Hand-over after the visit to a maker of small pumps

They want a six-axis collaborative robot arm to hand parts between trays, fixtures and people at assembly benches. There is no fence. With similar customers, we plan for 500 arms a year.

**Work**
- Payload is 5 kg, centred at the tool face. Reach is 933 mm, from the shoulder axis to the last wrist axis.
- Every axis turns at 180 degrees a second. The tool returns to a point within ±0.05 mm.
- The base and the last two axes turn at least 300 degrees each way.
- The arm may have to hold 5 kg at full stretch for as long as someone works on the part.

**People**
- It must notice a touch and stop. Apart from the plugs at foot and tool, nothing may stick out that catches a sleeve.
- It must not drop when power fails, and a trapped person must be freed with the mains off.
- A green light near the tool shows that the arm is live.

**Fitting in**
- Two people lift it onto the bench: 27 kg at most.
- The bench plates have four M8 threads on a 132 mm circle, and two 8 mm pins on the same circle, midway between threads. The foot must stay within a 170 mm circle; only its connector may stand out.
- The tool face is ISO 9409-1-50-4-M6. Grippers plug into an eight-pole M8 socket beside it, with 24 V at 0.6 A and signals.
- The existing controller supplies 48 V, 350 W steadily and 25 A for half a second, with one CAN FD pair and two stop lines, through an M23 plug. Opening either stop line must take away drive torque and hold the arm.
- The hall is dusty, with some splashes: IP54.
- Their fitter wants to reach the electronics with the arm on its bench.

# The design

**What the shoulder has to hold**

The worst pose is the arm level and straight, with the wrist turned to put the load furthest out. I take 425 mm from shoulder to elbow and 383 mm from elbow to wrist. The last joints add 126 mm and 102 mm at right angles, so the tool face can stand 808 + √(126² + 102²) = 970 mm from the shoulder. The payload then asks 5 × 9.81 × 0.97 = 48 N m. I estimate 16.4 kg of arm beyond the shoulder, centred about 0.465 m out, which adds 75 N m. The shoulder must hold 123 N m without end.

At the first wrist joint the payload asks 5 × 9.81 × 0.162 = 7.9 N m, and the parts beyond it bring that to about 10.6 N m.

**Six joints from two sizes**

A wrist whose three axes meet would be easier to compute, but it needs a different drive for each axis. I let the first and last miss each other, so that one servo joint serves three times. Each joint has its output at the front and a port at the side, and the next joint simply bolts on.

One size throughout fails. The large gear, motor and brake weigh 1.72 kg more than the small ones. Three of them at the wrist would add 1.72 × 9.81 × (0.81 + 0.81 + 0.93) = 43 N m at the shoulder, 166 in all. A small joint at the elbow fails too, since the payload alone asks 5 × 9.81 × 0.545 = 27 N m there. So base, shoulder and elbow get a 117 mm joint, and the wrist three of 80 mm.

For the gear I weigh a planetary against a strain wave reducer. One arc-minute of backlash at 970 mm is 0.28 mm, far over the ±0.05 allowed. The strain wave gear wins, with its own crossed roller bearing to carry the next link.

| | Large joint | Small joint |
|---|---|---|
| Motor, gear ratio | 1.45 N m, 121 | held to 0.19 N m, 101 |
| Steady torque at 72 % | 126 N m | 14 N m |
| Peak | 217 N m | 36 N m |
| Speed | 3,630 / 121 = 30 rpm | 3,030 / 101 = 30 rpm |
| Brake at the output | 1.8 × 121 = 218 N m | 0.4 × 101 = 40 N m |

Heat limits the large motor, because the joint is shut and has no fan. With a 52 mm rotor and a 26 mm stack, 1.45 N m is an air-gap shear of 1.45 / (2π × 0.026² × 0.026) = 13 kPa. I allow 10 to 15 kPa. The peak leaves 217 − 123 = 94 N m for speeding up.

An encoder on each output reads 19 bits, so one count moves the tool 970 × 2π / 524,288 = 0.012 mm. A second encoder sits on the motor shaft. Motor current and the twist between the two encoders tell the arm that it has touched something.

**Wires through axes that turn twice**

With the drives in the cabinet, each joint would need 14 conductors for motor, brake and encoders: 84 through the base joint. With a drive board in every joint, six conductors go from joint to joint: supply pair, bus pair and two stop lines.

A hose outside would catch sleeves, so the wires run through the middle. The motor shaft is hollow, and a tube fixed to the output keeps the wires off it. The tube's bore is 15 mm in a large joint, which passes the plugs, and 8 mm in a small one, whose wires are threaded and pinned on the bench. The wires lie loose in a braid, tied on both sides of the axis. A full turn over the 162 mm run to the tool is 2,200 degrees a metre, which is hard on them.

The first stop line feeds the brake coils and enables the gate-driver supplies. The second feeds those supplies and holds on a second transistor in each brake circuit. Opening either one closes the brakes and removes torque without firmware.

**Keeping the gear true**

The gear's rigid cam must run within 0.02 mm of centre. Gear, stator and brake carrier therefore sit in seats fine-turned in one chucking of the housing. Run-outs and bearing play add up to 0.003 + 0.005 + 0.002 + 0.004 + 0.005 = 0.019 mm. These are estimates and leave only 0.001 mm, so the cam's run-out has to be measured on built joints. Gear and pilots sit 0.04 mm tight and go in with the housing at 80 °C, when a 110 mm seat has grown about 0.14 mm. In service the seat outgrows the steel gear ring by about 0.001 mm a degree, so some 40 degrees of warming would free it; the fit when hot has to be worked out before release. The rear bearing locates the shaft; the front one slides against a wave washer.

The housings are sand-cast A356. Behind each port's narrow throat the inside widens again, and a die's steel core could not be drawn out of that; a sand core can. Only the port's length differs between the two housings of a size.

**Links and skin**

The upper arm is 6061 tube, 86 mm outside and 79 inside, turned with its flares in one piece. The shoulder's peak bends it to 217,000 / 17,980 = 12 MPa. Stiffness matters more: its bending lowers a 5 kg load by 49 × (0.907³ − 0.608³) / (3 × 53,300) m = 0.16 mm. The forearm is 80 by 73 mm, with a bonded, cross-pinned spigot at the wrist. A cast bend sets it 152 mm beside the upper arm, nearly in line with the base axis.

Flanges with axial bolts would stand out past the joints. Instead a spigot enters a neck, a dowel sets the angle, and radial countersunk screws hold it: ten M4 on the large joints, eight M3 on the small. A twist of 217 N m puts 217 / (10 × 0.05) = 430 N on each M4. Bending does worse: 2 × 217 / (10 × 0.0425) = 1,020 N on one screw where the forearm meets its bend. A rubber band covers the screws and lies flush. At turning seams it also presses a PTFE strip against the next housing.

Collars and caps are moulded PC-ABS on foam gaskets; 1,500 of each size a year justify the moulds. Lip seals and O-rings keep the grease in the gear. A translucent ring under the last cap carries the green light.

The base is turned from heavy 6061 tube. Its M8 heads reach 66 + 6.5 = 72.5 mm from the axis, so I sink them in pockets in a 152 mm foot rather than add a flange. The shoulder's peak pulls 217 / 0.132 = 1.6 kN on a bolt when the arm points straight away from it.

With only the cover underneath, a fitter would have to unbolt the arm to reach the base's wires. So the foot has a hatch in its side, a sheet on a foam gasket, sunk so far that its four screws don't stand out. I count the whole 60 mm strip of wall there as gone, and what the four bolt pockets take. The shoulder's peak then bends the foot to 217,000 / 93,000 = 2.3 MPa, and the base joint's twists it to 217,000 × 18 / 520,000 = 7.5 MPa, where 6061 bears 240.

**Building and opening it**

Each joint is built and run in on the bench: stator, shaft and brake first, then end plate and gear from the front, encoders and board from the rear. The arm grows upward from the base, with wires plugged and tied as each joint goes on; the forearm arrives complete, with its bend and the first wrist joint. Bands, collars and caps close it. Three screws free a cap and show the board.

**Against the brief**

- **Payload and reach:** reach is met, 425 + 383 + 126 = 934 mm against 933; the payload hangs on the next point.
- **Holding at full stretch:** to be tested. The sums give 123 of 126 N m, a thin margin, and the motor's heat decides.
- **Speed:** missed in long reaches and, even in short moves, to be tested, as the motors' speeds at 48 V give 180 degrees a second with nothing to spare. Lifting 123 N m at that speed takes 386 W before losses, more than the 350 W supplied steadily, so sustained work at full load and reach misses it, and the controller slows it. The cap under Touch slows long reaches in any case, loaded or not. Will that do for the buyer?
- **Repeatability:** to be tested.
- **Travel:** met, 360 degrees each way where 300 are asked. The life of the twisted wires and bus pair is to be tested.
- **Touch:** stopping on contact is to be tested. At full stretch one joint alone moves the tool at 0.97 × π = 3 m/s, too fast to rely on that alone. There is no fence, and nothing on the arm sees a person come near, so the controller always caps the speed at what contact-force tests allow. That slows hand-overs, and at full stretch base and shoulder miss their 180 degrees a second.
- **Nothing to catch:** met; wires are inside and screws are sunk or covered, apart from four small ones round the foot's plug. Their heads stand 2.5 mm off the flange of its socket, and the brief lets that connector stand out.
- **Power failure:** met for an arm at rest; the large brake holds 218 N m against 123. Stopping it in motion is to be tested.
- **Freeing a person:** missed, as it takes too long. A 48 V rescue battery comes with every arm and hangs by its bench. It goes on the base socket, a cap comes off, someone supports the arm, and two buttons open that brake. There is no mechanical release. The buttons must work from outside, through a recessed membrane in each cap that keeps IP54. What carries a press down to the board has still to be worked out, and how to keep a hand that leans on a cap from dropping the arm.
- **Light:** met in place, about 160 mm behind the tool face. The last drive board switches it, so whether it is lit whenever the arm is live is to be tested.
- **Mass:** met, at an estimated 23.7 kg of the 27 allowed, though that overruns my own 21 kg budget.
- **Foot and bench pattern:** met, 152 mm of the 170 allowed, with four M8 holes and, midway between, two 8 mm pin holes on the 132 mm circle.
- **Tool face and gripper socket:** met as laid out, with four M6 on a 50 mm circle and an eight-pole M8 socket; the 24 V output is to be tested under load.
- **Controller plug and stop lines:** met in the circuit; the stop is to be tested.
- **IP54:** to be tested.
- **Access to electronics:** met for the drive boards, under their caps, for the tool board once the tool flange is off, and for the base's own wiring through the hatch in the foot. Its opening of 43 by 31 mm takes long pliers and a ratchet with a long bit, not a hand.
- **500 a year:** the processes suit it; not costed.

Two more weak spots remain. Travel is limited by software alone, and the links meet before the elbow reaches its ±175 degrees, so the controller keeps them apart. It stops them 120 mm short, so that no hand or arm is crushed between them; that costs some folded poses. Before release, both limits have to be proven as safety functions of the controller; hard stops in the joints could replace only the travel limits, as the gap between links hangs on several joints at once.

The model that follows doesn't have the buttons that work from outside:
- Release waits for them.
- It also waits for the buyer's answer on slower long reaches, since a no would call for a scanner that sees people coming, and for a stronger supply.

design.py (build123d, millimetres) builds the pieces and their assembly, and ends with product, the parts list, where each made piece names the folder of its shop programs. Part 1 of 3:

FILE: design.py
"""Six-axis collaborative arm, 5 kg payload, 933 mm reach, built from three large and three small servo joints."""
import math
from dataclasses import dataclass
from functools import cache
from itertools import repeat

from build123d import *


# ---------------------------------------------------------------- axes and pose
SHOULDER_HEIGHT = 180
UPPER_ARM = 425
FOREARM = 383
BASE_TURN = -9  # bolt square against the arm's plane
UPPER_ARM_ANGLE = 134.8  # from +x toward +z
FOREARM_ANGLE = 45.5
WRIST_ANGLE = 0
TOOL_SWING = 20.5
TOOL_TURN = 270

# ---------------------------------------------------------------- fits and fasteners
SLIP = 0.04  # off a spigot's diameter
CLOSE = 0.01  # play of a bearing's outer ring, and of the cam on its shaft
PRESS, PILOT_PRESS, SEAL_PRESS = 0.02, 0.04, 0.2  # interference on a diameter
FREE = 0.4  # off a diameter that locates nothing
BAND_STRETCH = 1  # a band is moulded this much under its seat's diameter
GROMMET_SQUEEZE = 0.04  # share of the diameter
BOND = 0.05  # adhesive gap on a diameter
LEAD = 0.5  # lead-in chamfer
EDGE = 0.3  # broken edge
DRILL_POINT = 0.3  # height of a drill's cone, in diameters
PITCH = {2: 0.4, 2.5: 0.45, 3: 0.5, 4: 0.7, 6: 1, 8: 1.25}
CLEARANCE = {2: 2.4, 2.5: 2.9, 3: 3.4, 4: 4.5, 8: 9}
CAP_HEAD = {2: (3.8, 1.5), 2.5: (4.5, 2), 3: (5.5, 2.5), 4: (7, 3), 8: (13, 6)}  # ISO 4762: diameter, key
SUNK_HEAD = {3: (6.72, 2), 4: (8.96, 2.5)}  # ISO 10642: diameter, key
HEAD_SINK = 0.1  # a countersunk head lies this far under its neck
DOWEL_D, DOWEL_LENGTH, DOWEL_SET = 3, 8, 5
DOWEL_TIGHT, DOWEL_FREE = 2.99, 3.02  # reamed holes
CAP_SCREW_LENGTH, HEAD_SCREW = 8, (2, 10)
BASE_SOCKET_LENGTH, TOOL_SOCKET_LENGTH, SOCKET_FLANGE = 12, 7, 3  # in the wall and on it
O_RING_DEPTH, O_RING_WIDTH = 0.78, 1.3  # of a groove, in cords

# ---------------------------------------------------------------- sizes common to all joints
SEAM_SLANT = 24
BEAD_HEIGHT, BEAD_PROUD, SKIRT_LAP, SKIRT_PLAY = 4.5, 1.3, 1.2, 0.15
COLLAR_DRAFT, CAP_DRAFT = 0.7, 2
CORE_TAPER = 0.4  # a collar's wall thins toward its foot, for more draft inside
TONGUE_HEIGHT, TONGUE_WALL, TONGUE_PLAY = 2, 1.4, 0.15
GASKET_THICK, GASKET_GAP = 1.5, 1
RIM_GASKET_THICK, RIM_GASKET_GAP, RIM_GASKET_WIDTH = 2, 1.35, 2
RIM_STEP, RIM_HEIGHT = 0.5, 1.4  # the milled spigot under a collar's bead
KEY_WIDTH, KEY_HEIGHT, KEY_WALL, KEY_ROUND, KEY_PLAY = 10, 3, 1.2, 0.9, 0.1  # a collar's lug and its notch in the rim
CAP_WASHER = 0.5
BAND_THICK, STRIP_THICK, SEAM_GAP, BAND_PLAY = 2, 1.5, 0.6, 0.3
BAND_GROOVE = 0.6, 0.4  # width, depth
BAND_LEDGE, LIP_PRESS = (1.2, 2.5), 0.3  # under the strip
NECK_LAP = 3  # a neck runs this far under the next housing's skirt
CAST_WALL, CAST_ROUND, SEAT_RING, RIB_WIDTH = 4, 2.5, 5, 9
END_TURNS, ROTOR_OVERHANG = 6.5, 1  # past each end of a motor's stack
AIR_GAP, END_TURN_PLAY = 0.5, 0.5  # on the radius
BEARING_WIDTH, TUBE_BEARING_WIDTH, SEAL_WIDTH = 7, 4, 4
RACE = 0.32  # share of a ball bearing's section
LAND_STEP = 0.2  # a seal's land lies this much under the bearing's seat, on the diameter
PILOT_DEPTH, PLATE_PILOT = 2, 2.5
WAVE_ROOM, WAVE_PRESS, WAVE_WIDTH = 1.2, 0.1, 2.5  # before the front bearing
SHEET, PLATE_THICK, BOARD = 1.52, 3.04, 1.6
HEAT_BAR, HEAT_BAR_LENGTH, HEAT_SCREW, HEAT_SCREW_SPAN = 7.938, 56, (3, 8), 30  # under a large board's transistors
HEAD_HEIGHT, HEAD_WIDTH, HEAD_SCREW_SPAN, READ_GAP = 3.2, 14, 9, 0.8  # encoder read heads
HUB_HEIGHT, HUB_WALL, SCALE_THICK = 5, 3, 1.2  # encoder hubs
RING_TRAVEL = 1  # the output encoder's ring can be set this far each way, against a tolerance stack of 0.75
DUST_RING_WIDTH, DUST_RING_WALL, DUST_RING_STRETCH = 5.5, 1, 0.8  # round a brake's lining
GROMMET_LIP, GROMMET_WALL, GROMMET_LENGTH = 1.2, 1, 4
POST_ANGLES = (60, 180, 300)  # cap screws and the standoffs under them, from the side port
PLATE_POST_ANGLES = (90, 210, 330)  # the encoder plate's own standoffs, which no load on the cap reaches
RIB_ANGLES = (45, 135, 225, 315)
BRAKE_SCREW_ANGLES = (30, 150, 270)
MOTOR_LEAD_ANGLE, ENCODER_ANGLE, BOARD_TURN = 120, 240, 30
SIGNAL_PLUG = 8  # height over the board
TIE_TAB, TIE_BRIDGE, TIE_SLOT, EDGING_WALL = 12, 3, (3, 6), 0.8  # on the encoder plate, for a cable tie
TIE_POST_D = 3


@dataclass(frozen=True)
class Coupling:
    """A neck that takes a spigot, a dowel and radial screws, all under a band. z runs from its shoulder toward its mouth."""
    d: float
    band: float
    bore: float
    throat: float
    seat: float  # depth of the spigot's seat behind the shoulder
    dowel_r: float
    screw: tuple  # thread, length
    count: int

    @property
    def neck_d(self):
        return self.d - 2 * (BAND_THICK + STRIP_THICK)

    @property
    def neck(self):
        return self.band + NECK_LAP

    def stations(self, radius):
        """One place for each radial screw, with z pointing outward."""
        return [Rot(Z=360 * (i + 0.5) / self.count) * Pos(radius, 0, self.band - SUNK_HEAD[self.screw[0]][0] / 2) * Rot(Y=90) for i in range(self.count)]


@dataclass(frozen=True)
class Spacer:
    """A male-female hexagon spacer"""
    m: float
    flats: float
    length: float
    stud: float


class Joint:
    """A servo joint. z runs along its axis toward the cap, x along the side port, and the two cross at the origin."""

    def __init__(s):
        s.r = s.coupling.d / 2
        s.seam = s.front - s.coupling.band
        s.flange_face = s.seam - s.coupling.seat
        s.gear_face = s.flange_face + s.flange_floor
        s.spline_back = s.gear_face + s.spline_width
        s.gear_back = s.gear_face + s.gear_length
        s.ring_back = s.gear_back - s.hat_brim
        s.ring_face = s.ring_back - s.ring_width
        s.gear_seat, s.gear_seat_d = s.gear_back + s.end_plate, s.gear_d - CLOSE - PILOT_PRESS
        s.stack_back = s.motor_z + s.stack / 2
        s.stator_length, s.rotor_length = s.stack + 2 * END_TURNS, s.stack + 2 * ROTOR_OVERHANG
        s.stator_bore = s.rotor_d + 2 * AIR_GAP
        s.end_turn_bore, s.end_turn_d = s.stator_bore + 2, s.pilot_d - 2 * END_TURN_PLAY
        s.carrier_back = s.sleeve_end + s.carrier
        s.rear_bearing = s.carrier_back - BEARING_WIDTH
        s.hub_face = s.rear_bearing - s.carrier_web
        s.front_seat_d = s.bearing_d + CLOSE + s.seat_closure
        s.washer_z = s.front_bearing - WAVE_ROOM
        s.seal_z = s.washer_z - SEAL_WIDTH - 1
        s.cam_seal_z = s.gear_face - SEAL_WIDTH
        s.land_d, s.disc_bore = s.shaft_d - LAND_STEP, s.shaft_d - 1
        s.brake_back = s.carrier_back + s.brake_height
        s.plate_z = s.carrier_back + s.plate_post.length
        s.plate_back = s.plate_z + PLATE_THICK
        s.shaft_end = s.plate_z - HEAD_HEIGHT - READ_GAP
        s.magnet_z = s.plate_back + HEAD_HEIGHT + READ_GAP
        s.tube_start, s.tube_end = s.cam_seal_z - s.tube_seat, math.ceil(s.magnet_z + SCALE_THICK)
        s.board_z = s.carrier_back + s.board_post.length
        s.post_top = s.board_z + BOARD + s.cap_post.length
        s.collar_foot = s.seam_z - (s.r + BEAD_PROUD) * math.tan(math.radians(SEAM_SLANT))
        s.cap_r = s.r - (s.collar_top - s.collar_foot) * math.tan(math.radians(COLLAR_DRAFT))
        s.cored_r = s.board_r - 0.6
        s.head_screw_r = s.disc_d / 2 + 3.5
        s.head_end = s.head_screw_r + 3
        s.lane = (s.board_flat + s.board_r + 1) / 2
        s.port_flat = s.board_flat - TIE_BRIDGE - TIE_SLOT[0]
        s.rim = Plane((0, 0, s.seam_z + SKIRT_LAP)).rotated((0, -SEAM_SLANT, 0))
        s.collar_seat = s.rim.offset(RIM_GASKET_GAP)
        s.rim_r = s.r - RIM_STEP
        s.key_x = s.rim_r - RIM_GASKET_WIDTH
        s.key_z = round(s.rim.origin.Z + s.key_x * math.tan(math.radians(SEAM_SLANT)) - KEY_HEIGHT - 0.5, 1)
        s.shaft_bearing = s.shaft_d, s.bearing_d, BEARING_WIDTH
        s.tube_bearing = s.journal_d, s.tube_bearing_d, TUBE_BEARING_WIDTH
        s.tie_post_angle, s.tie_post_r = s.sockets["J1"][0], s.sockets["J1"][1] / 2 + 1

    def plug_height(s, ref):
        return s.power_plug if ref in ("J1", "J2", "J3") else SIGNAL_PLUG


class Large(Joint):
    name = "Large"
    coupling = Coupling(d=117, band=10, bore=100, throat=87, seat=4, dowel_r=46.5, screw=(4, 10), count=10)
    front, joint_port, tube_port = -68, 75, 63
    seam_z, collar_top, top = 34, 78, 91
    cover_wall, cap_corner, relief, post_r, post_m, recess_d = 2.4, 9, 62, 49, 3, 8
    relief_turn = 0
    # gear size 25
    gear_d, gear_length, ring_width, hat_brim, race_d = 110, 34, 15, 3, 86
    spline_d, spline_width, cup_d, cup_wall = 85, 12, 62.6, 0.7
    gear_circle, gear_screw, gear_count = 102, (4, 30), 12
    output_circle, output_screw, output_count = 77, (4, 25), 16
    cam_circle, cam_screw, cam_web = 25, (2.5, 8), 4
    cam_hub_d, cam_seal_d, brim_o_ring, spline_o_ring = 35, 42, (91, 1.5), (66, 1.5)
    # housing, shaft and motor
    flange_floor, end_plate, bulkhead, sleeve_end = 6, 4, -21, 5
    shaft_d, shaft_bore, shaft_start, shaft_flats = 30, 20, -67, 28
    bearing_d, seal_d, front_bearing = 42, 37, -41
    seat_closure = 0.01  # of the front bearing's seat, by the end plate's tight pilot
    wave_thick, waves = 0.4, 4
    groove_d, groove_width, snap_thick, snap_wall = 29, 1.6, 1.5, 2.3  # snap ring SW 30
    stator_d, stack, rotor_d, rotor_bore, motor_z, pilot_d = 85, 26, 52, 40, -17.5, 82
    # brake, encoders and board
    carrier, carrier_web, carrier_screw, lead_slot = 6, 2, (3, 12), 11
    brake_d, brake_height, brake_circle, brake_screw = 72, 20, 65, (3, 25)
    disc_d, tube_d, tube_bore = 48, 19.05, 15
    journal_d, tube_bearing_d, tube_seat = 17, 23, 10
    board_post, cap_post = Spacer(post_m, 5.5, 44, 6), Spacer(post_m, 5.5, 25, 6)
    plate_post, plate_post_r, plate_screw = Spacer(4, 8, 30, 5), 44, (4, 8)
    board_r, board_flat, bridge_r = 53, 46, 29
    # sockets on the drive board: angle, distance out, distance sideways
    sockets = {"J1": (190, 32, -5), "J2": (0, 30, 5), "J3": (MOTOR_LEAD_ANGLE, 38, 0), "J4": (MOTOR_LEAD_ANGLE, 39, 13),
               "J5": (ENCODER_ANGLE, 38, -7), "J6": (ENCODER_ANGLE, 38, 7), "J7": (190, 32, 7), "J8": (0, 35, -19)}
    tube_sockets, port_sockets = ("J1", "J7"), ("J2", "J8")
    tube_pins = port_pins = [("GND", "+48V"), ("STOP1", "CANH", "CANL", "STOP2")]
    power_plug, motor_wire, motor_amps, tie_lengths, lead_lengths = 19, "AWG16", 14, (76, 55), (100, 68, 55, 55)
    tie_post, arch_lengths, bundle_d, swerve = 22.5, (21, 28), 4.4, 12
    ratio = 121  # 240 teeth on the fixed flexspline, 242 on the circular spline
    rated, peak = 126, 217  # N m: the motor's 1.45 N m through the gear at 72 %; the gear's repeated peak


class Small(Joint):
    name = "Small"
    coupling = Coupling(d=80, band=8, bore=64, throat=52, seat=3, dowel_r=29, screw=(3, 10), count=8)
    front, joint_port, tube_port = -57, 61, 51
    seam_z, collar_top, top = 26, 59.5, 70
    cover_wall, cap_corner, relief, post_r, post_m, recess_d = 2, 7, 37, 32, 2.5, 7
    relief_turn = 45
    # gear size 14
    gear_d, gear_length, ring_width, hat_brim, race_d = 70, 26, 10, 2, 51
    spline_d, spline_width, cup_d, cup_wall = 50, 7, 35.6, 0.5
    gear_circle, gear_screw, gear_count = 64, (3, 20), 8
    output_circle, output_screw, output_count = 44, (3, 16), 8
    cam_circle, cam_screw, cam_web = 16, (2, 6), 2.5
    cam_hub_d, cam_seal_d, brim_o_ring, spline_o_ring = 25, 32, (56, 1), (37.5, 1)
    # housing, shaft and motor
    flange_floor, end_plate, bulkhead, sleeve_end = 4, 3, -22, 3
    shaft_d, shaft_bore, shaft_start, shaft_flats = 20, 12, -58.5, 18
    bearing_d, seal_d, front_bearing = 32, 26, -35
    seat_closure = 0.02  # of the front bearing's seat, by the end plate's tight pilot
    wave_thick, waves = 0.45, 3
    groove_d, groove_width, snap_thick, snap_wall = 19.2, 1.3, 1.2, 1.75  # snap ring SW 20
    stator_d, stack, rotor_d, rotor_bore, motor_z, pilot_d = 54, 14, 32, 25, -15, 52
    # brake, encoders and board
    carrier, carrier_web, carrier_screw, lead_slot = 5, 1.5, (2.5, 10), 8
    brake_d, brake_height, brake_circle, brake_screw = 44, 12, 39, (2, 16)
    disc_d, tube_d, tube_bore = 31, 11.112, 8
    journal_d, tube_bearing_d, tube_seat = 10, 15, 6
    board_post, cap_post = Spacer(post_m, 4.5, 33, 5), Spacer(post_m, 4.5, 20, 5)
    plate_post, plate_post_r, plate_screw = Spacer(2.5, 5, 22, 4), 28, (2.5, 8)
    board_r, board_flat, bridge_r = 35.5, 31, 18.5
    # sockets on the drive board: angle, distance out, distance sideways
    sockets = {"J1": (190, 21.5, 0), "J2": (0, 19, 0), "J3": (MOTOR_LEAD_ANGLE, 24.5, 0), "J4": (MOTOR_LEAD_ANGLE, 25, 10.5),
               "J5": (ENCODER_ANGLE, 24, -6), "J6": (ENCODER_ANGLE, 24, 6), "J7": (300, 19, 0)}
    tube_sockets, port_sockets = ("J1",), ("J2",)
    # the fused outlet has eight ways, two of them empty, and the inlet six, so that their plugs can't be swapped
    tube_pins = [("STOP1", "STOP2", "", "GND", "CANH", "CANL", "", "+48V")]
    port_pins = [("STOP1", "CANH", "GND", "STOP2", "CANL", "+48V")]
    power_plug, motor_wire, motor_amps, tie_lengths, lead_lengths = 15, "AWG22", 5, (58,), (78, 60, 45, 40)
    tie_post, arch_lengths, bundle_d, swerve = 20, (15,), 3.1, 10
    ratio = 101  # 200 teeth on the fixed flexspline, 202 on the circular spline
    rated, peak = 14, 36  # N m: the gear's limits, to which the drive holds the motor at 2 A and 5 A


LARGE, SMALL = Large(), Small()

# ---------------------------------------------------------------- base
BASE_D, FOOT_HEIGHT, FLARE_TOP, BASE_BLEND = 152, 40, 84, 10
BASE_FLARE = (BASE_D / 2, FOOT_HEIGHT), (LARGE.r, FLARE_TOP)
BASE_SHOULDER = SHOULDER_HEIGHT + LARGE.seam
BOLT_CIRCLE, BOLT_ANGLES, POCKET_WIDTH, POCKET_R, POCKET_FLOOR = 132, (45, 135, 225, 315), 19.5, 69, 25  # a pocket takes a long end mill
BASE_BOLT = (8, POCKET_FLOOR)  # truly M8x40 with 15 in the bench, which isn't drawn; they end at the mounting face
BASE_ROOM, BASE_WEB, BASE_WEB_HOLE = 104, (86, 92), 50
COVER_RECESS, COVER_DEPTH, COVER_CIRCLE, COVER_ANGLES, COVER_SCREW = 120, 6, 111, (22, 112, 202, 292), (3, 8)
BASE_PIN_D, BASE_PIN_DEPTH, BASE_PIN_ANGLES = 8, 10, (0, 180)
SOCKET_Z, SOCKET_HOLE, SOCKET_FACE, SOCKET_PAD = 22, 20, 73, 35
SOCKET_SQUARE, SOCKET_CIRCLE, SOCKET_SCREW = 25, 28, (2.5, 8)  # flange of an M23 connector
COVER_FACE = COVER_DEPTH - GASKET_GAP - SHEET
HATCH, HATCH_WINDOW, HATCH_SCREWS, HATCH_ROUND = (60, 48), (43, 31), (51.5, 39.5), 5  # recess, opening, screw spacing, corners
HATCH_FACE, HATCH_Z = 56, 39  # so deep that the screw heads stay inside the foot's outline
EARTH_R, EARTH_SCREW, LUG_THICK = 36, (4, 6), 0.8  # the lug's seat is masked in anodising
BASE_POST, BASE_SPACER, BASE_TIE_Z = (6, 30), Spacer(3, 5.5, 60, 6), 37  # the wires are tied to it

# ---------------------------------------------------------------- arm tubes and elbow bend
UPPER_TUBE_D, FLARE_RIM, UPPER_FLARE = 86, 4, 16
FORE_TUBE_D, FORE_FLARE, FLARE_ROOT = 80, 11, 3
UPPER_TUBE_BORE, FORE_TUBE_BORE, TUBE_GAP = 79, 73, 0.2
PLUG_D, PLUG_LENGTH, PLUG_WALL, PLUG_CONE = 76, 25, 4, 16  # the forearm's bonded end
CROSS_PIN_Z, CROSS_PIN_ANGLES = 12, (135, 225)  # they clock and lock it
ELBOW_COUPLING = Coupling(d=102, band=10, bore=85, throat=72, seat=4, dowel_r=39.5, screw=(4, 10), count=10)
ELBOW_DROP, ELBOW_REACH = 74, 68
ELBOW_STRAIGHT = 3
# Oval sections of the bend, each by its inner point (x, z), its outer point and its width.
ELBOW_ROWS = [
    ((LARGE.r, -ELBOW_STRAIGHT), (-LARGE.r, -ELBOW_STRAIGHT), 2 * LARGE.r),
    ((LARGE.r, -8), (-55, -42), 117),
    ((59, -13), (-42, -81), 116),
    ((60, -17), (-12, -108), 113),
    ((62, -21), (29, -123), 108),
    (*[(ELBOW_REACH - ELBOW_STRAIGHT, side * ELBOW_COUPLING.d / 2 - ELBOW_DROP) for side in (1, -1)], ELBOW_COUPLING.d),
]
ELBOW_PORT = Plane((ELBOW_REACH, 0, -ELBOW_DROP), x_dir=(0, 0, -1), z_dir=(1, 0, 0))
UPPER_SPAN = UPPER_ARM - 2 * LARGE.tube_port
FORE_SPAN = FOREARM - ELBOW_REACH - SMALL.tube_port

# ---------------------------------------------------------------- tool flange, ISO 9409-1-50-4-M6
TOOL_BODY, TOOL_LENGTH, TOOL_ROUND = 31, 37, 2.5
TOOL_RIM, TOOL_CIRCLE, TOOL_RECESS, TOOL_RECESS_DEPTH = 63, 50, 31.5, 9
TOOL_THREAD, TOOL_THREAD_DEPTH, TOOL_THREAD_ANGLES, TOOL_PIN_D, TOOL_PIN_DEPTH = 6, 9, (45, 135, 225, 315), 6, 7
TOOL_ROOM, TOOL_BOARD_R, TOOL_BOARD_CIRCLE, TOOL_SPACER, TOOL_BOARD_SCREW = 22, 25, 42, 2, (2.5, 8)
TOOL_BOARD_ANGLES = (90, 270)
TOOL_TIE_X, TOOL_TIE_SPAN, TOOL_TIE_HOLE = -7, 6, 3  # for a cable tie
TOOL_SOCKET_Z, TOOL_SOCKET_THREAD, TOOL_SOCKET_FACE, TOOL_SOCKET_PAD = -14, (12, 1), 37, 22  # the pad takes a 14 mm socket wrench

# ---------------------------------------------------------------- status light
LIGHT_BOARD, LIGHT_BOARD_HOLE, LIGHT_SOCKET_ANGLE, LIGHT_SOCKET_R = 2, 52, 20, 30
GUIDE_R, GUIDE_THICK, GUIDE_POST_NOTCH, GUIDE_SOCKET_NOTCH = 32, 1.2, 6, 7  # the light ring's inner flange


# ================================================================ shared features
def chamfered(*corners):
    """A closed outline from corners (r, z) and (r, z, chamfer)."""
    points = []
    for before, corner, after in zip(corners[-1:] + corners, corners, corners[1:] + corners):
        if len(corner) == 2:
            points.append(corner)
            continue
        for other in (before, after):
            share = corner[2] / math.dist(corner[:2], other[:2])
            points.append(tuple(a + (b - a) * share for a, b in zip(corner[:2], other)))
    return points


def half_section(points, cast_corners=()):
    with BuildSketch(Plane.XZ) as section:
        with BuildLine():
            Polyline(*points, close=True)
        make_face()
        for corner in cast_corners:
            fillet(section.vertices().sort_by_distance(corner)[0], CAST_ROUND)
    return section.sketch


def ring_section(inner_d, outer_d, z0, z1, edge=None):
    corner = (edge,) if edge else ()
    return half_section(chamfered(*[(d / 2, z, *corner) for d, z in ((inner_d, z0), (outer_d, z0), (outer_d, z1), (inner_d, z1))]))


def revolved(section):
    with BuildPart() as body:
        revolve(section, Axis.Z)
    return body.part


def around(radius, angles, z=0):
    return [Rot(Z=angle) * Pos(radius, 0, z) for angle in angles]


def evenly(count, first=0):
    return [first + 360 * i / count for i in range(count)]


def flipped(places):
    return [place * Rot(X=180) for place in places]


def thread_depth(screw, grip):
    """Full thread for a screw that clamps grip, with 1.5 pitches past its tip, to the next half millimetre."""
    m, length = screw
    return math.ceil(2 * (length - grip + 1.5 * PITCH[m])) / 2


def drill_depth(m, depth):
    return depth + 3 * PITCH[m]


@cache
def blind_hole(d, depth):
    return revolved(half_section([(0, 0), (d / 2, 0), (d / 2, -depth), (0, -depth - DRILL_POINT * d)]))


@cache
def tapped_hole(m, depth):
    with BuildPart() as hole:
        add(blind_hole(m - PITCH[m], drill_depth(m, depth)))
        Cylinder(m / 2, depth, align=(Align.CENTER, Align.CENTER, Align.MAX))
    return hole.part


@cache
def neck_holes(c):
    """The countersunk screw holes and the dowel hole of a neck."""
    m = c.screw[0]
    head_r, hole_r, wall = SUNK_HEAD[m][0] / 2, CLEARANCE[m] / 2, (c.neck_d - c.bore) / 2
    sunk = revolved(half_section([(0, HEAD_SINK), (head_r + HEAD_SINK, HEAD_SINK), (hole_r, hole_r - head_r), (hole_r, -wall), (0, -wall)]))
    with BuildPart() as holes:
        with Locations(*c.stations(c.neck_d / 2 - HEAD_SINK + 0.01)):
            add(sunk)
        with Locations((-c.dowel_r, 0, -c.seat)):
            add(blind_hole(DOWEL_FREE, DOWEL_SET + 1))
    return holes.part


@cache
def spigot_holes(c, inner_d):
    """The tapped screw holes and the dowel hole of a spigot."""
    with BuildPart() as holes:
        with Locations(*c.stations(inner_d / 2 - 0.5)):
            Cylinder(c.screw[0] / 2, (c.bore - inner_d) / 2 + 1, align=(Align.CENTER, Align.CENTER, Align.MIN))
        with Locations(*flipped([Pos(-c.dowel_r, 0, -c.seat)])):
            add(blind_hole(DOWEL_TIGHT, DOWEL_SET + 1))
    return holes.part


def neck_corners(c):
    """From the shoulder over the mouth to the throat."""
    return [(c.d / 2, 0, EDGE), (c.neck_d / 2, 0), (c.neck_d / 2, c.neck, LEAD), (c.bore / 2, c.neck, LEAD), (c.bore / 2, -c.seat), (c.throat / 2, -c.seat)]


@cache
def neck_cut(c):
    """What is machined off a cast port of full diameter."""
    r, mouth = c.d / 2 + 1, c.neck + 1
    return revolved(half_section(chamfered((0, mouth), (r, mouth), (r, 0), *neck_corners(c)[1:-1], (0, -c.seat))))


def port_plane(port):
    return Plane((port, 0, 0), x_dir=(0, 0, -1), z_dir=(1, 0, 0))


# ================================================================ housings
@cache
def housing_room(s, port, stock=0, prints=1):
    """The cored inside: barrel and port, less the gear pot, the stator sleeve and its ribs."""
    c, seat = s.coupling, port - s.coupling.seat
    wall_r, sleeve_r, high = s.cored_r, s.stator_d / 2 + CAST_WALL, s.collar_top + prints
    port_section = half_section([(0, 0), (s.r - CAST_WALL, 0), (s.r - CAST_WALL, seat - SEAT_RING), (c.throat / 2, seat - SEAT_RING),
                                 (c.throat / 2, seat + stock), (c.bore / 2 - stock, seat + stock),
                                 (c.bore / 2 - stock, port + c.neck + prints), (0, port + c.neck + prints)], [(s.r - CAST_WALL, seat - SEAT_RING)])
    with BuildPart() as room:
        with Locations(port_plane(0).location):
            add(revolved(port_section))
        revolve(half_section([(0, s.bulkhead), (wall_r, s.bulkhead), (wall_r, high), (0, high)], [(wall_r, s.bulkhead)]), Axis.Z)
        revolve(half_section(chamfered((0, s.front), (s.r - 0.3, s.front), (s.r - 0.3, s.bulkhead), (sleeve_r, s.bulkhead, 2),
                                       (sleeve_r, s.sleeve_end + stock), (0, s.sleeve_end + stock))), Axis.Z, mode=Mode.SUBTRACT)
        with BuildSketch(Plane.XY.offset(s.bulkhead - 1)):
            with Locations(*around(wall_r - 5, RIB_ANGLES)):
                RectangleRounded(12, RIB_WIDTH, 1.5)
        extrude(amount=s.sleeve_end + stock - s.bulkhead + 1, mode=Mode.SUBTRACT)
        revolve(half_section([(0, s.front - prints), (s.gear_seat_d / 2 - stock, s.front - prints), (s.gear_seat_d / 2 - stock, s.gear_seat - stock),
                              (s.pilot_d / 2 - stock, s.gear_seat - stock), (s.pilot_d / 2 - stock, s.carrier_back), (0, s.carrier_back)],
                             [(s.gear_seat_d / 2 - stock, s.gear_seat - stock)] if stock else ()), Axis.Z)
    return room.part


def port_radius(s):
    """A hair under the barrel's, so that the mitre's two creases meet in a small round."""
    return s.r - 0.05


def gear_thread(s):
    return thread_depth(s.gear_screw, s.gear_seat - s.ring_face)


def skirt_bore(s):
    return s.coupling.neck_d + 1


def rear_bore(s):
    return 2 * s.board_r + 2


def rim_spigot(s):
    """Square to the slanted rim, it just fits the collar's bead, which comes on along the axis."""
    shift = SKIRT_LAP * math.sin(math.radians(SEAM_SLANT)) / 2
    with BuildSketch() as outline:
        with Locations((-shift, 0)):
            Ellipse(s.rim_r / math.cos(math.radians(SEAM_SLANT)) - shift, s.rim_r)
    return outline.sketch


def housing_seats(s):
    """Skirt, gear seat, stator seat and carrier pilot, fine-turned to IT7 in one chucking. Gear, end plate and carrier go into the housing
    at 80 C and then have no play at any size within that. What is left centres the rigid cam within 0.02: the seats' run-out 0.003,
    and at the cam the end plate's 0.005, the carrier's 0.002, the rear bearing's play 0.004 and the cam's own 0.005"""
    skirt_r, skirt_end, gear_r = skirt_bore(s) / 2, s.ring_face - 1, s.gear_seat_d / 2
    return chamfered((skirt_r + EDGE, s.front), (skirt_r, s.front + EDGE), (skirt_r, skirt_end), (gear_r, skirt_end, EDGE), (gear_r, s.gear_seat),
                     (s.stator_d / 2, s.gear_seat, LEAD), (s.stator_d / 2, s.stack_back), (s.pilot_d / 2, s.stack_back), (s.pilot_d / 2, s.sleeve_end))


@cache
def housing(s, port):
    c = s.coupling
    with BuildPart() as part:
        revolve(ring_section(0, c.d, s.front, s.top), Axis.Z)
        split(bisect_by=s.rim.offset(-RIM_HEIGHT), keep=Keep.BOTTOM)
        extrude(s.rim * rim_spigot(s), -RIM_HEIGHT)
        with BuildSketch(port_plane(0)):
            Circle(port_radius(s))
        extrude(amount=port + c.neck)
        add(housing_room(s, port), mode=Mode.SUBTRACT)
        revolve(half_section([(0, s.front), *housing_seats(s), (rear_bore(s) / 2, s.sleeve_end), (rear_bore(s) / 2, s.top), (0, s.top)]), Axis.Z, mode=Mode.SUBTRACT)
        with BuildSketch(Plane.XY.offset(s.key_z)):
            with Locations((s.key_x, 0)):
                RectangleRounded(KEY_WIDTH, KEY_WIDTH, KEY_ROUND, align=(Align.MAX, Align.CENTER))
        extrude(amount=2 * KEY_HEIGHT, mode=Mode.SUBTRACT)
        with Locations(port_plane(port).location):
            add(neck_cut(c), mode=Mode.SUBTRACT)
            add(neck_holes(c), mode=Mode.SUBTRACT)
        with Locations(*flipped(around(s.gear_circle / 2, evenly(s.gear_count), s.gear_seat))):
            add(tapped_hole(s.gear_screw[0], gear_thread(s)), mode=Mode.SUBTRACT)
        with Locations(*around(s.post_r, RIB_ANGLES, s.sleeve_end)):
            add(tapped_hole(s.carrier_screw[0], thread_depth(s.carrier_screw, s.carrier)), mode=Mode.SUBTRACT)
    return part.part


def make_shoulder_housing():
    return housing(LARGE, LARGE.joint_port)


def make_upper_arm_housing():
    return housing(LARGE, LARGE.tube_port)


def make_forearm_housing():
    return housing(SMALL, SMALL.tube_port)


def make_wrist_housing():
    return housing(SMALL, SMALL.joint_port)


# ================================================================ covers and seals
def slanted_circle(s, rise, radius):
    """Where a cylinder about the joint's axis meets a plane parallel to the slanted seam."""
    with BuildSketch(Plane((0, 0, s.seam_z + rise)).rotated((0, -SEAM_SLANT, 0))) as section:
        Ellipse(radius / math.cos(math.radians(SEAM_SLANT)), radius)
    return section.sketch


def tongue_radii(s):
    outer = s.cap_r - s.cover_wall - TONGUE_PLAY
    return outer - TONGUE_WALL, outer


@cache
def collar(s):
    inner, outer = tongue_radii(s)
    ledge, tip = s.collar_top - 1.5, s.collar_top + TONGUE_HEIGHT
    rebate = SKIRT_LAP + RIM_GASKET_GAP / math.cos(math.radians(SEAM_SLANT))
    with BuildPart() as bead:
        loft([slanted_circle(s, rise, s.r + proud) for rise, proud in ((0, BEAD_PROUD), (BEAD_HEIGHT - 1, BEAD_PROUD - 0.05), (BEAD_HEIGHT, -0.9))], ruled=True)
        loft([slanted_circle(s, -1, s.rim_r + SKIRT_PLAY + 0.05), slanted_circle(s, rebate, s.rim_r + SKIRT_PLAY)], mode=Mode.SUBTRACT)
        Cylinder(s.r - 1.5, 2 * s.top, mode=Mode.SUBTRACT)
    lug_foot, lug_width = Plane((s.key_x - KEY_PLAY - KEY_WALL, 0, s.key_z + 0.5)), KEY_WIDTH - 2 * KEY_PLAY
    with BuildPart() as lug:
        with BuildSketch(lug_foot):
            Rectangle(KEY_WALL + 0.8, lug_width, align=(Align.MIN, Align.CENTER))
        extrude(amount=ledge + 0.5 - lug_foot.origin.Z, taper=-COLLAR_DRAFT)
        split(bisect_by=s.collar_seat, keep=Keep.TOP)
        with BuildSketch(lug_foot) as tab:
            Rectangle(KEY_WALL, lug_width, align=(Align.MIN, Align.CENTER))
            fillet(tab.vertices().group_by(Axis.X)[-1], KEY_ROUND - KEY_PLAY)
        extrude(amount=2 * KEY_HEIGHT)
    with BuildPart() as part:
        revolve(half_section([(s.r - s.cover_wall + CORE_TAPER, s.collar_foot), (s.r, s.collar_foot), (s.cap_r, s.collar_top), (outer, s.collar_top),
                              (outer - 0.1, tip), (inner, tip), (inner + 0.1, ledge), (s.cap_r - s.cover_wall, ledge)]), Axis.Z)
        split(bisect_by=s.collar_seat, keep=Keep.TOP)
        add([bead.part, lug.part])
    return part.part


def make_large_collar():
    return collar(LARGE)


def make_small_collar():
    return collar(SMALL)


def cap_section(s, inset):
    """Half of the cap's crowned outline, inset from its outside."""
    foot, crown, r = s.collar_top + GASKET_GAP, s.top - 0.3 - inset, s.cap_r - inset
    corner = (r - (crown - 1 - foot) * math.tan(math.radians(CAP_DRAFT)), crown - 1)
    with BuildSketch(Plane.XZ) as section:
        with BuildLine():
            Polyline((0, crown), (0, foot), (r, foot), corner)
            TangentArc((0, crown), corner, tangent=(1, 0))
        make_face()
        fillet(section.vertices().sort_by_distance(corner)[0], s.cap_corner - inset)
    return section.sketch


def screw_recesses(s, z, width):
    with BuildPart() as recesses:
        with BuildSketch(Plane.XY.offset(z)):
            with Locations(*around(s.post_r + 6, POST_ANGLES)):
                SlotCenterToCenter(12, width)
        extrude(amount=s.top - z + 1, taper=-3)
    return recesses.part


@cache
def cap(s):
    with BuildPart() as room:
        revolve(cap_section(s, s.cover_wall), Axis.Z)
        with BuildSketch(Plane.XY.offset(s.top - s.cover_wall - 1.5)):
            RectangleRounded(s.relief - 1, s.relief - 1, 1.5, rotation=s.relief_turn)
        extrude(amount=1.5, taper=20)
        add(screw_recesses(s, s.post_top, s.recess_d + 3), mode=Mode.SUBTRACT)
    with BuildPart() as part:
        revolve(cap_section(s, 0), Axis.Z)
        with BuildSketch(Plane.XY.offset(s.top - 1.5)):
            RectangleRounded(s.relief + 1, s.relief + 1, 1.5, rotation=s.relief_turn)
        extrude(amount=1.5, taper=20)
        add(room.part, mode=Mode.SUBTRACT)
        add(screw_recesses(s, s.post_top + s.cover_wall, s.recess_d), mode=Mode.SUBTRACT)
        with Locations(*around(s.post_r, POST_ANGLES, s.post_top)):
            Cylinder(CLEARANCE[s.post_m] / 2, 3 * s.cover_wall, mode=Mode.SUBTRACT)
    return part.part


def make_large_cap():
    return cap(LARGE)


def make_small_cap():
    return cap(SMALL)


def gasket(s):
    """Closed-cell foam. The cap's screws squeeze it and the rim gasket by a third, together 1.2 against a tolerance stack of 0.3."""
    z = s.collar_top - (GASKET_THICK - GASKET_GAP) / 2
    return revolved(ring_section(2 * tongue_radii(s)[1], 2 * s.cap_r - 0.4, z, z + GASKET_THICK))


def rim_gasket(s):
    """Closed-cell foam on the housing's slanted rim, under the collar's bead"""
    stretch, inner = 1 / math.cos(math.radians(SEAM_SLANT)), s.rim_r - RIM_GASKET_WIDTH
    with BuildPart() as part:
        with BuildSketch():
            Ellipse(s.rim_r * stretch, s.rim_r)
            Ellipse(inner * stretch, inner, mode=Mode.SUBTRACT)
        extrude(amount=RIM_GASKET_THICK)
    return part.part


def make_large_rim_gasket():
    return rim_gasket(LARGE)


def make_small_rim_gasket():
    return rim_gasket(SMALL)


def make_large_gasket():
    return gasket(LARGE)


def make_small_gasket():
    return gasket(SMALL)


def make_light_ring():
    """Bonded into the last cap over the light board, it sits on the gasket. Its inner flange ends before the lamps, which shine outward into it,
    and spreads their light as it leads it over the collar's tongue."""
    s = SMALL
    inner, outer = tongue_radii(s)
    foot, bridge, top = s.collar_top + GASKET_GAP, s.collar_top + TONGUE_HEIGHT + 0.25, s.collar_top + GASKET_GAP + LIGHT_BOARD
    with BuildPart() as part:
        revolve(half_section([(outer + TONGUE_PLAY, foot), (s.cap_r + 0.2, foot), (s.cap_r + 0.1, top), (outer, top), (outer - 0.1, top + 1),
                              (inner + 0.1, top + 1), (inner, top), (GUIDE_R, top), (GUIDE_R + 0.05, top - GUIDE_THICK),
                              (inner - 1, top - GUIDE_THICK), (inner - TONGUE_PLAY, bridge), (outer + 0.1, bridge)]), Axis.Z)
        with BuildSketch(Plane.XY.offset(top)):
            with Locations(*around(s.post_r, POST_ANGLES)):
                Circle(GUIDE_POST_NOTCH / 2)
            with Locations(*around(LIGHT_SOCKET_R, [LIGHT_SOCKET_ANGLE])):
                RectangleRounded(GUIDE_SOCKET_NOTCH, GUIDE_SOCKET_NOTCH, 0.5)
        extrude(amount=-GUIDE_THICK, mode=Mode.SUBTRACT)
    return part.part


def moulded_band(c, fitted):
    """A band at its moulded size, from its section as fitted. Rubber keeps its volume, so stretched onto its neck it lies flush with the housing."""
    gain = (c.neck_d ** 2 - (c.neck_d - BAND_STRETCH) ** 2) / 4
    return revolved(half_section([(math.sqrt(r ** 2 - gain), z) for r, z in fitted]))


def band_groove(r, z):
    width, depth = BAND_GROOVE
    return (r, z - width / 2), (r - depth, z), (r, z + width / 2)


def seam_band(c, grooved=False):
    """Its lip seals on the neck's shoulder, and through the ledge presses the strip against the next housing's skirt."""
    r, neck_r, (under, over), top = c.d / 2, c.neck_d / 2, BAND_LEDGE, c.band - BAND_PLAY
    groove = band_groove(r, c.band / 2) if grooved else ()
    lip = [(neck_r + out, z) for out, z in ((0.1, under), (1.1, -LIP_PRESS), (2.3, -LIP_PRESS), (1.3, under))]
    return moulded_band(c, [(neck_r, over), (neck_r, under), *lip, (r - 0.8, under), (r - 0.8, SEAM_GAP), (r, SEAM_GAP), *groove, (r, top),
                            (neck_r + STRIP_THICK, top), (neck_r + STRIP_THICK, over)])


def make_large_seam_band():
    return seam_band(LARGE.coupling, grooved=True)


def make_small_seam_band():
    return seam_band(SMALL.coupling)


def seam_strip(c):
    """PTFE, scarf-cut and laid round the neck: the face seal on which the next housing's milled skirt turns"""
    return revolved(ring_section(c.neck_d, c.neck_d + 2 * STRIP_THICK, BAND_LEDGE[1], c.band))


def tube_band(c):
    """Seals a tube's screws."""
    r, neck_r, top = c.d / 2, c.neck_d / 2, c.neck + TUBE_GAP
    return moulded_band(c, chamfered((neck_r, 0), (r, 0), *band_groove(r, c.neck - 4.5), (r, top, LEAD), (neck_r, top)))


def make_large_tube_band():
    return tube_band(LARGE.coupling)


def make_elbow_tube_band():
    return tube_band(ELBOW_COUPLING)


def make_small_tube_band():
    return tube_band(SMALL.coupling)


# ================================================================ inside a joint: made pieces
def output_flange_profile(s):
    """The seats of the gear, of the cam's seal and of the cable tube are bored in one chucking."""
    c = s.coupling
    r, rim, tube_r, seal_r = (c.bore - SLIP) / 2, s.seam + c.neck, (s.journal_d - PRESS) / 2, s.cam_seal_d / 2
    hub_r = seal_r + 2.5
    return chamfered((tube_r, s.tube_start), (hub_r, s.tube_start, 1), (hub_r, s.flange_face), (r, s.flange_face, LEAD), (r, rim, EDGE), (s.spline_d / 2, rim, LEAD),
                     (s.spline_d / 2, s.gear_face), (seal_r, s.gear_face, LEAD), (seal_r, s.cam_seal_z), (tube_r, s.cam_seal_z, 0.1))


def output_flange(s):
    with BuildPart() as part:
        revolve(half_section(output_flange_profile(s)), Axis.Z)
        with Locations(*around(s.output_circle / 2, evenly(s.output_count), s.gear_face)):
            Hole(CLEARANCE[s.output_screw[0]] / 2)
        with Locations((0, 0, s.seam)):
            add(spigot_holes(s.coupling, s.spline_d), mode=Mode.SUBTRACT)
    return part.part


def make_large_output_flange():
    return output_flange(LARGE)


def make_small_output_flange():
    return output_flange(SMALL)


def cable_tube_profile(s):
    """Two turned journals: one is pressed into the output flange up to its shoulder, the other carries the output encoder and its ball bearing."""
    r, journal_r, shoulder = s.tube_d / 2, (s.journal_d + PRESS / 2) / 2, s.plate_back - TUBE_BEARING_WIDTH
    return chamfered((s.tube_bore / 2, s.tube_start), (journal_r, s.tube_start, EDGE), (journal_r, s.cam_seal_z), (r, s.cam_seal_z), (r, shoulder),
                     (journal_r, shoulder), (journal_r, s.tube_end, EDGE), (s.tube_bore / 2, s.tube_end))


def cable_tube(s):
    return revolved(half_section(cable_tube_profile(s)))


def make_large_cable_tube():
    return cable_tube(LARGE)


def make_small_cable_tube():
    return cable_tube(SMALL)


def end_plate_profile(s):
    """Its pilot sits tight in the stator seat, so that the front bearing is true to stator and gear.
    The bearing's seat is bored over by what the pilot closes it, so that the outer ring still slides against the wave washer."""
    r, nose, hub = (s.gear_d - FREE) / 2, s.seal_z - 1.5, s.front_bearing + BEARING_WIDTH - 1
    pilot_r, pilot_face = (s.stator_d + PILOT_PRESS) / 2, s.gear_seat + PLATE_PILOT
    lip_r, nose_r, seat_r, hub_r = s.shaft_d / 2 + 1, s.seal_d / 2 + 3, s.front_seat_d / 2, s.bearing_d / 2 + 3
    nose_r = max(nose_r, hub_r) if s.washer_z <= s.gear_back else nose_r
    return chamfered((lip_r, nose), (nose_r, nose, LEAD), (nose_r, s.gear_back), (r, s.gear_back, EDGE), (r, s.gear_seat, LEAD),
                     (pilot_r, s.gear_seat), (pilot_r, pilot_face, EDGE), (hub_r, pilot_face),
                     (hub_r, hub, EDGE), (seat_r, hub, LEAD), (seat_r, s.washer_z), (s.seal_d / 2, s.washer_z, EDGE),
                     (s.seal_d / 2, s.seal_z), (lip_r, s.seal_z))


def end_turn_recess(s):
    """Inner and outer diameter of the recess in a large end plate's pilot, which takes the stator's end turns."""
    return s.end_turn_bore - 2 * END_TURN_PLAY, s.end_turn_d + 2 * END_TURN_PLAY


def end_plate(s):
    with BuildPart() as part:
        revolve(half_section(end_plate_profile(s)), Axis.Z)
        if s is LARGE:
            revolve(ring_section(*end_turn_recess(s), s.gear_seat, s.gear_seat + PLATE_PILOT), Axis.Z, mode=Mode.SUBTRACT)
        with Locations(*around(s.gear_circle / 2, evenly(s.gear_count), s.gear_seat)):
            Hole(CLEARANCE[s.gear_screw[0]] / 2)
    return part.part


def make_large_end_plate():
    return end_plate(LARGE)


def make_small_end_plate():
    return end_plate(SMALL)


def ground_lands(s):
    """Diameter, start and end of the hardened land for the seal and the cam, and of the two bearing seats."""
    seat_d = s.shaft_d + PRESS / 2
    return (s.land_d, s.shaft_start, s.washer_z), (seat_d, s.front_bearing, s.front_bearing + BEARING_WIDTH), (seat_d, s.rear_bearing, s.carrier_back)

def motor_shaft_profile(s, stock=0):
    land, front, rear = ([(d / 2 + stock, z) for z in ends] for d, *ends in ground_lands(s))
    bore_r, seat_r, brake_r, disc_r = s.shaft_bore / 2, (s.rotor_bore - BOND) / 2, (s.shaft_d - SLIP) / 2, (s.disc_bore - 2 * CLOSE) / 2
    shoulder_r, collar_r, disc_seat = s.shaft_d / 2 + 1.5, s.rotor_bore / 2 + 1.5, s.shaft_end - HUB_HEIGHT
    rotor_face, rotor_back = s.motor_z - s.rotor_length / 2, s.motor_z + s.rotor_length / 2
    return chamfered((bore_r, s.shaft_start), (*land[0], EDGE + stock), land[1], *front, (shoulder_r, front[1][1]), (shoulder_r, rotor_face - 2), (collar_r, rotor_face - 2),
                     (collar_r, rotor_face), (seat_r, rotor_face), (seat_r, rotor_back, EDGE), (shoulder_r, rotor_back), (shoulder_r, s.rear_bearing),
                     *rear, (brake_r, s.carrier_back + s.groove_width), (brake_r, disc_seat), (disc_r, disc_seat), (disc_r, s.shaft_end, EDGE), (bore_r, s.shaft_end))


def flats_start(s):
    return s.brake_back - 6


def motor_shaft(s):
    with BuildPart() as part:
        revolve(half_section(motor_shaft_profile(s)), Axis.Z)
        revolve(ring_section(s.groove_d, s.bearing_d, s.carrier_back, s.carrier_back + s.groove_width), Axis.Z, mode=Mode.SUBTRACT)
        with Locations(*around(s.shaft_flats / 2, evenly(2), flats_start(s))):
            Box(5, s.shaft_d, s.shaft_end, align=(Align.MIN, Align.CENTER, Align.MIN), mode=Mode.SUBTRACT)
        with Locations(*flipped(around(s.cam_circle / 2, evenly(4), s.shaft_start))):
            add(tapped_hole(s.cam_screw[0], thread_depth(s.cam_screw, s.cam_web)), mode=Mode.SUBTRACT)
    return part.part


def make_large_motor_shaft():
    return motor_shaft(LARGE)


def make_small_motor_shaft():
    return motor_shaft(SMALL)


def brake_carrier_profile(s):
    """The rear bearing locates the shaft both ways: the brake's body clamps its outer ring on this shoulder, and a snap ring holds its inner ring."""
    pilot_r, pilot_face, hub_r = (s.pilot_d + PILOT_PRESS) / 2, s.sleeve_end - PILOT_DEPTH, s.bearing_d / 2 + 3
    seat_r, eye_r = (s.bearing_d + CLOSE) / 2, s.bearing_d / 2 - 2.5
    return chamfered((eye_r, s.hub_face), (hub_r, s.hub_face), (hub_r, pilot_face), (pilot_r, pilot_face, LEAD), (pilot_r, s.sleeve_end),
                     (s.board_r, s.sleeve_end, EDGE), (s.board_r, s.carrier_back, EDGE), (seat_r, s.carrier_back, LEAD), (seat_r, s.rear_bearing), (eye_r, s.rear_bearing))


def lead_slot_r(s):
    """Centre of the round end of the slot for the motor's leads."""
    return s.brake_d / 2 + s.lead_slot / 2 - 1


def brake_carrier(s):
    with BuildPart() as part:
        revolve(half_section(brake_carrier_profile(s)), Axis.Z)
        with Locations(*around(s.post_r, RIB_ANGLES, s.carrier_back)):
            Hole(CLEARANCE[s.carrier_screw[0]] / 2)
        with Locations(*around(s.post_r, POST_ANGLES, s.carrier_back)):
            Hole(s.post_m / 2)
        with Locations(*around(s.plate_post_r, PLATE_POST_ANGLES, s.carrier_back)):
            Hole(s.plate_post.m / 2)
        with Locations(*around(s.brake_circle / 2, BRAKE_SCREW_ANGLES, s.carrier_back)):
            Hole(s.brake_screw[0] / 2)
        with BuildSketch(Plane.XY.offset(s.hub_face)):
            with Locations(*around(lead_slot_r(s) + 10, [MOTOR_LEAD_ANGLE])):
                SlotCenterToCenter(20, s.lead_slot)
        extrude(amount=s.carrier_back - s.hub_face, mode=Mode.SUBTRACT)
    return part.part


def make_large_brake_carrier():
    return brake_carrier(LARGE)


def make_small_brake_carrier():
    return brake_carrier(SMALL)


def head_screw_places(s, z=0):
    return [Rot(Z=ENCODER_ANGLE) * Pos(s.head_screw_r, side * HEAD_SCREW_SPAN / 2, z) for side in (-1, 1)]


def heat_bar_place(z):
    return Rot(Z=MOTOR_LEAD_ANGLE) * Pos(LARGE.bridge_r, 0, z)


def heat_screw_places(bar=Location()):
    return [bar * Pos(0, side * HEAT_SCREW_SPAN / 2, 0) for side in (-1, 1)]


def encoder_plate_blank(s, stock=0):
    with BuildPart() as part:
        with BuildSketch() as outline:
            Circle(s.head_end + 1)
            with Locations(*around(s.plate_post_r / 2, PLATE_POST_ANGLES)):
                SlotCenterToCenter(s.plate_post_r, CLEARANCE[s.plate_post.m] + 6)
            RectangleRounded(s.board_flat, TIE_TAB, 1.5, align=(Align.MIN, Align.CENTER))
            fillet([v for v in outline.vertices() if abs(math.hypot(v.X, v.Y) - s.head_end - 1) < 0.01 and v.X < s.head_end / 2], 3)
            if s is LARGE:
                with Locations(heat_bar_place(0) * Pos(HEAT_BAR / 2, 0)):
                    RectangleRounded(s.bridge_r, HEAT_BAR_LENGTH, 1.5, align=(Align.MAX, Align.CENTER))
            with Locations((s.board_flat - TIE_BRIDGE, 0)):
                RectangleRounded(*TIE_SLOT, 0.5, align=(Align.MAX, Align.CENTER), mode=Mode.SUBTRACT)
            Circle(s.tube_bearing_d / 2 + CLOSE - stock, mode=Mode.SUBTRACT)
            with Locations(*around(s.plate_post_r, PLATE_POST_ANGLES)):
                Circle(CLEARANCE[s.plate_post.m] / 2, mode=Mode.SUBTRACT)
        extrude(amount=PLATE_THICK)
    return part.part


def encoder_plate_holes(s):
    """The drilled ones: places and screw size."""
    return [(head_screw_places(s, PLATE_THICK), HEAD_SCREW[0])] + [(heat_screw_places(heat_bar_place(PLATE_THICK)), HEAT_SCREW[0])] * (s is LARGE)


def encoder_plate(s):
    """The cable tube's ball bearing, bonded into the reamed bore, centres both read heads before the plate is screwed down."""
    with BuildPart() as part:
        add(encoder_plate_blank(s))
        for places, m in encoder_plate_holes(s):
            with Locations(*places):
                Hole(CLEARANCE[m] / 2)
    return part.part


def make_large_encoder_plate():
    return encoder_plate(LARGE)


def make_small_encoder_plate():
    return encoder_plate(SMALL)


def make_heat_bar():
    """Leads the power stage's 4.5 W through the encoder plate and its aluminium standoffs into the casting, at about 3 K a watt."""
    with BuildPart() as part:
        Box(HEAT_BAR, HEAT_BAR_LENGTH, HEAT_BAR, align=(Align.CENTER, Align.CENTER, Align.MAX))
        with Locations(*heat_screw_places()):
            Hole(HEAT_SCREW[0] / 2)
    return part.part


def drive_board(s):
    """Round, with three flats that let the leads come up past it; the one at the port passes a neighbour's plugs,
    and leaves the encoder plate's tie slot open from above."""
    with BuildPart() as part:
        with BuildSketch():
            Circle(s.board_r)
            with Locations(*around(s.port_flat, [-BOARD_TURN]), *around(s.board_flat, [MOTOR_LEAD_ANGLE - BOARD_TURN, ENCODER_ANGLE - BOARD_TURN])):
                Rectangle(s.board_r, 2 * s.board_r, align=(Align.MIN, Align.CENTER), mode=Mode.SUBTRACT)
            Circle(s.journal_d / 2 + 2, mode=Mode.SUBTRACT)
            with Locations(*around(s.post_r, [angle - BOARD_TURN for angle in POST_ANGLES])):
                Circle(s.post_m / 2 + 0.1, mode=Mode.SUBTRACT)
            with Locations(*around(s.tie_post_r, [s.tie_post_angle - BOARD_TURN])):
                Circle(TIE_POST_D / 2, mode=Mode.SUBTRACT)
        extrude(amount=BOARD)
    return part.part


def make_large_drive_board():
    return drive_board(LARGE)


def make_small_drive_board():
    return drive_board(SMALL)


def make_shoulder_drive_board():
    return drive_board(LARGE)


def make_elbow_drive_board():
    return drive_board(LARGE)


def make_last_drive_board():
    return drive_board(SMALL)


def make_light_board():
    with BuildPart() as part:
        with BuildSketch():
            Circle(SMALL.board_r)
            Circle(LIGHT_BOARD_HOLE / 2, mode=Mode.SUBTRACT)
            with Locations(*around(SMALL.post_r, POST_ANGLES)):
                Circle(SMALL.post_m / 2 + 0.1, mode=Mode.SUBTRACT)
        extrude(amount=LIGHT_BOARD)
    return part.part


def make_tool_board():
    with BuildPart() as part:
        with BuildSketch():
            Circle(TOOL_BOARD_R)
            with Locations(*around(TOOL_BOARD_CIRCLE / 2, TOOL_BOARD_ANGLES)):
                Circle(TOOL_BOARD_SCREW[0] / 2 + 0.1, mode=Mode.SUBTRACT)
            with Locations((TOOL_TIE_X, 0)), GridLocations(0, TOOL_TIE_SPAN, 1, 2):
                Circle(TOOL_TIE_HOLE / 2, mode=Mode.SUBTRACT)
        extrude(amount=BOARD)
    return part.part


# ================================================================ inside a joint: bought units
def raceway(s, play):
    """The vee on which the crossed rollers run, from front to back."""
    r, middle, half = s.race_d / 2 + play, s.ring_face + s.ring_width / 2, s.ring_width / 4
    return [(r, middle - half), (r + half, middle), (r, middle + half)]


def roller_outer_ring(s):
    r, race_r = (s.gear_d - CLOSE) / 2, s.race_d / 2 + SLIP
    with BuildPart() as part:
        revolve(half_section(chamfered((race_r, s.ring_face), *raceway(s, SLIP), (race_r, s.ring_back), (r, s.ring_back), (r, s.ring_face, EDGE))), Axis.Z)
        with Locations(*around(s.gear_circle / 2, evenly(s.gear_count), s.ring_back)):
            Hole(CLEARANCE[s.gear_screw[0]] / 2)
    return part.part


def output_thread(s):
    return thread_depth(s.output_screw, s.spline_back - s.flange_face)


def roller_inner_ring(s):
    bore_r, r, race_r, back = s.cup_d / 2 + 1, (s.spline_d - SLIP) / 2, s.race_d / 2, s.ring_back - 0.5
    with BuildPart() as part:
        revolve(half_section([(bore_r, s.spline_back), (r, s.spline_back), (r, s.ring_face), (race_r, s.ring_face), *raceway(s, 0), (race_r, back), (bore_r, back)]), Axis.Z)
        with Locations(*flipped(around(s.output_circle / 2, evenly(s.output_count), s.spline_back))):
            add(blind_hole(s.output_screw[0], output_thread(s)), mode=Mode.SUBTRACT)
    return part.part


def o_ring(bore, cord):
    with BuildPart() as part:
        Torus((bore + cord) / 2, cord / 2)
    return part.part


def o_ring_groove(bore, cord, face):
    return ring_section(bore + (1 - O_RING_WIDTH) * cord, bore + (1 + O_RING_WIDTH) * cord, face - O_RING_DEPTH * cord, face + O_RING_DEPTH * cord)


def circular_spline(s):
    with BuildPart() as part:
        revolve(ring_section(s.cup_d + 0.2, s.spline_d - SLIP, s.gear_face, s.spline_back, EDGE), Axis.Z)
        revolve(o_ring_groove(*s.spline_o_ring, s.gear_face), Axis.Z, mode=Mode.SUBTRACT)
        with Locations(*around(s.output_circle / 2, evenly(s.output_count), s.spline_back)):
            Hole(CLEARANCE[s.output_screw[0]] / 2)
    return part.part


def flexspline(s):
    r, cup_r, brim_r, web = (s.gear_seat_d - SLIP) / 2, s.cup_d / 2, s.race_d / 2 + 1, s.gear_back - 0.5
    with BuildPart() as part:
        revolve(half_section(chamfered(
            (cup_r - s.cup_wall, s.gear_face + 0.5), (cup_r, s.gear_face + 0.5), (cup_r, web - s.cup_wall), (brim_r, web - s.cup_wall), (brim_r, s.ring_back),
            (r, s.ring_back), (r, s.gear_back, LEAD), (brim_r, s.gear_back), (brim_r, web), (cup_r - s.cup_wall, web))), Axis.Z)
        revolve(o_ring_groove(*s.brim_o_ring, s.gear_back), Axis.Z, mode=Mode.SUBTRACT)
        with Locations(*around(s.gear_circle / 2, evenly(s.gear_count), s.gear_back)):
            Hole(CLEARANCE[s.gear_screw[0]] / 2)
    return part.part


def wave_generator(s):
    """The rigid hollow cam with its thin ball bearing, piloted on the shaft's end. A seal on its hard, ground hub keeps the grease out of the shaft's bore."""
    r, pilot_r, hub_r = s.cup_d / 2 - s.cup_wall - 0.05, (s.land_d + CLOSE) / 2, s.cam_hub_d / 2
    face, web_face, back, nose = s.gear_face + 1, s.shaft_start - s.cam_web, s.shaft_start + PILOT_DEPTH, s.cam_seal_z + 0.8
    with BuildPart() as part:
        revolve(half_section(chamfered((s.shaft_bore / 2, web_face), (hub_r - 2, web_face), (hub_r - 2, nose), (hub_r, nose, LEAD), (hub_r, face), (r, face, EDGE),
                                       (r, back, EDGE), (pilot_r, back, EDGE), (pilot_r, s.shaft_start), (s.shaft_bore / 2, s.shaft_start))), Axis.Z)
        with Locations(*around(s.cam_circle / 2, evenly(4), s.shaft_start)):
            Hole(CLEARANCE[s.cam_screw[0]] / 2)
    return part.part


def stator(s):
    """The stack between its potted end turns."""
    with BuildPart() as part:
        revolve(ring_section(s.stator_bore, s.stator_d - BOND, s.stack_back - s.stack, s.stack_back, EDGE), Axis.Z)
        revolve(ring_section(s.end_turn_bore, s.end_turn_d, s.motor_z - s.stator_length / 2, s.motor_z + s.stator_length / 2, 1), Axis.Z)
    return part.part


def rotor(s):
    return revolved(ring_section(s.rotor_bore, s.rotor_d, s.motor_z - s.rotor_length / 2, s.motor_z + s.rotor_length / 2, EDGE))


def ball_row(bore, outer, width, play):
    """The balls as one ridge, by which the two rings hold each other along the axis"""
    race = RACE * (outer - bore) / 2
    r, middle = bore / 2 + race + play, width / 2
    return [(r, 0), (r, middle - race), (r + race, middle), (r, middle + race), (r, width)]


def bearing_inner_ring(bore, outer, width):
    return revolved(half_section(chamfered((bore / 2, 0, width / 25), *ball_row(bore, outer, width, 0), (bore / 2, width, width / 25))))


def bearing_outer_ring(bore, outer, width):
    return revolved(half_section(chamfered((outer / 2, 0, width / 25), *ball_row(bore, outer, width, SLIP), (outer / 2, width, width / 25))))


def snap_ring(s):
    with BuildPart() as part:
        revolve(ring_section(s.groove_d, s.groove_d + 2 * s.snap_wall, s.carrier_back, s.carrier_back + s.snap_thick), Axis.Z, 350)
    return part.part
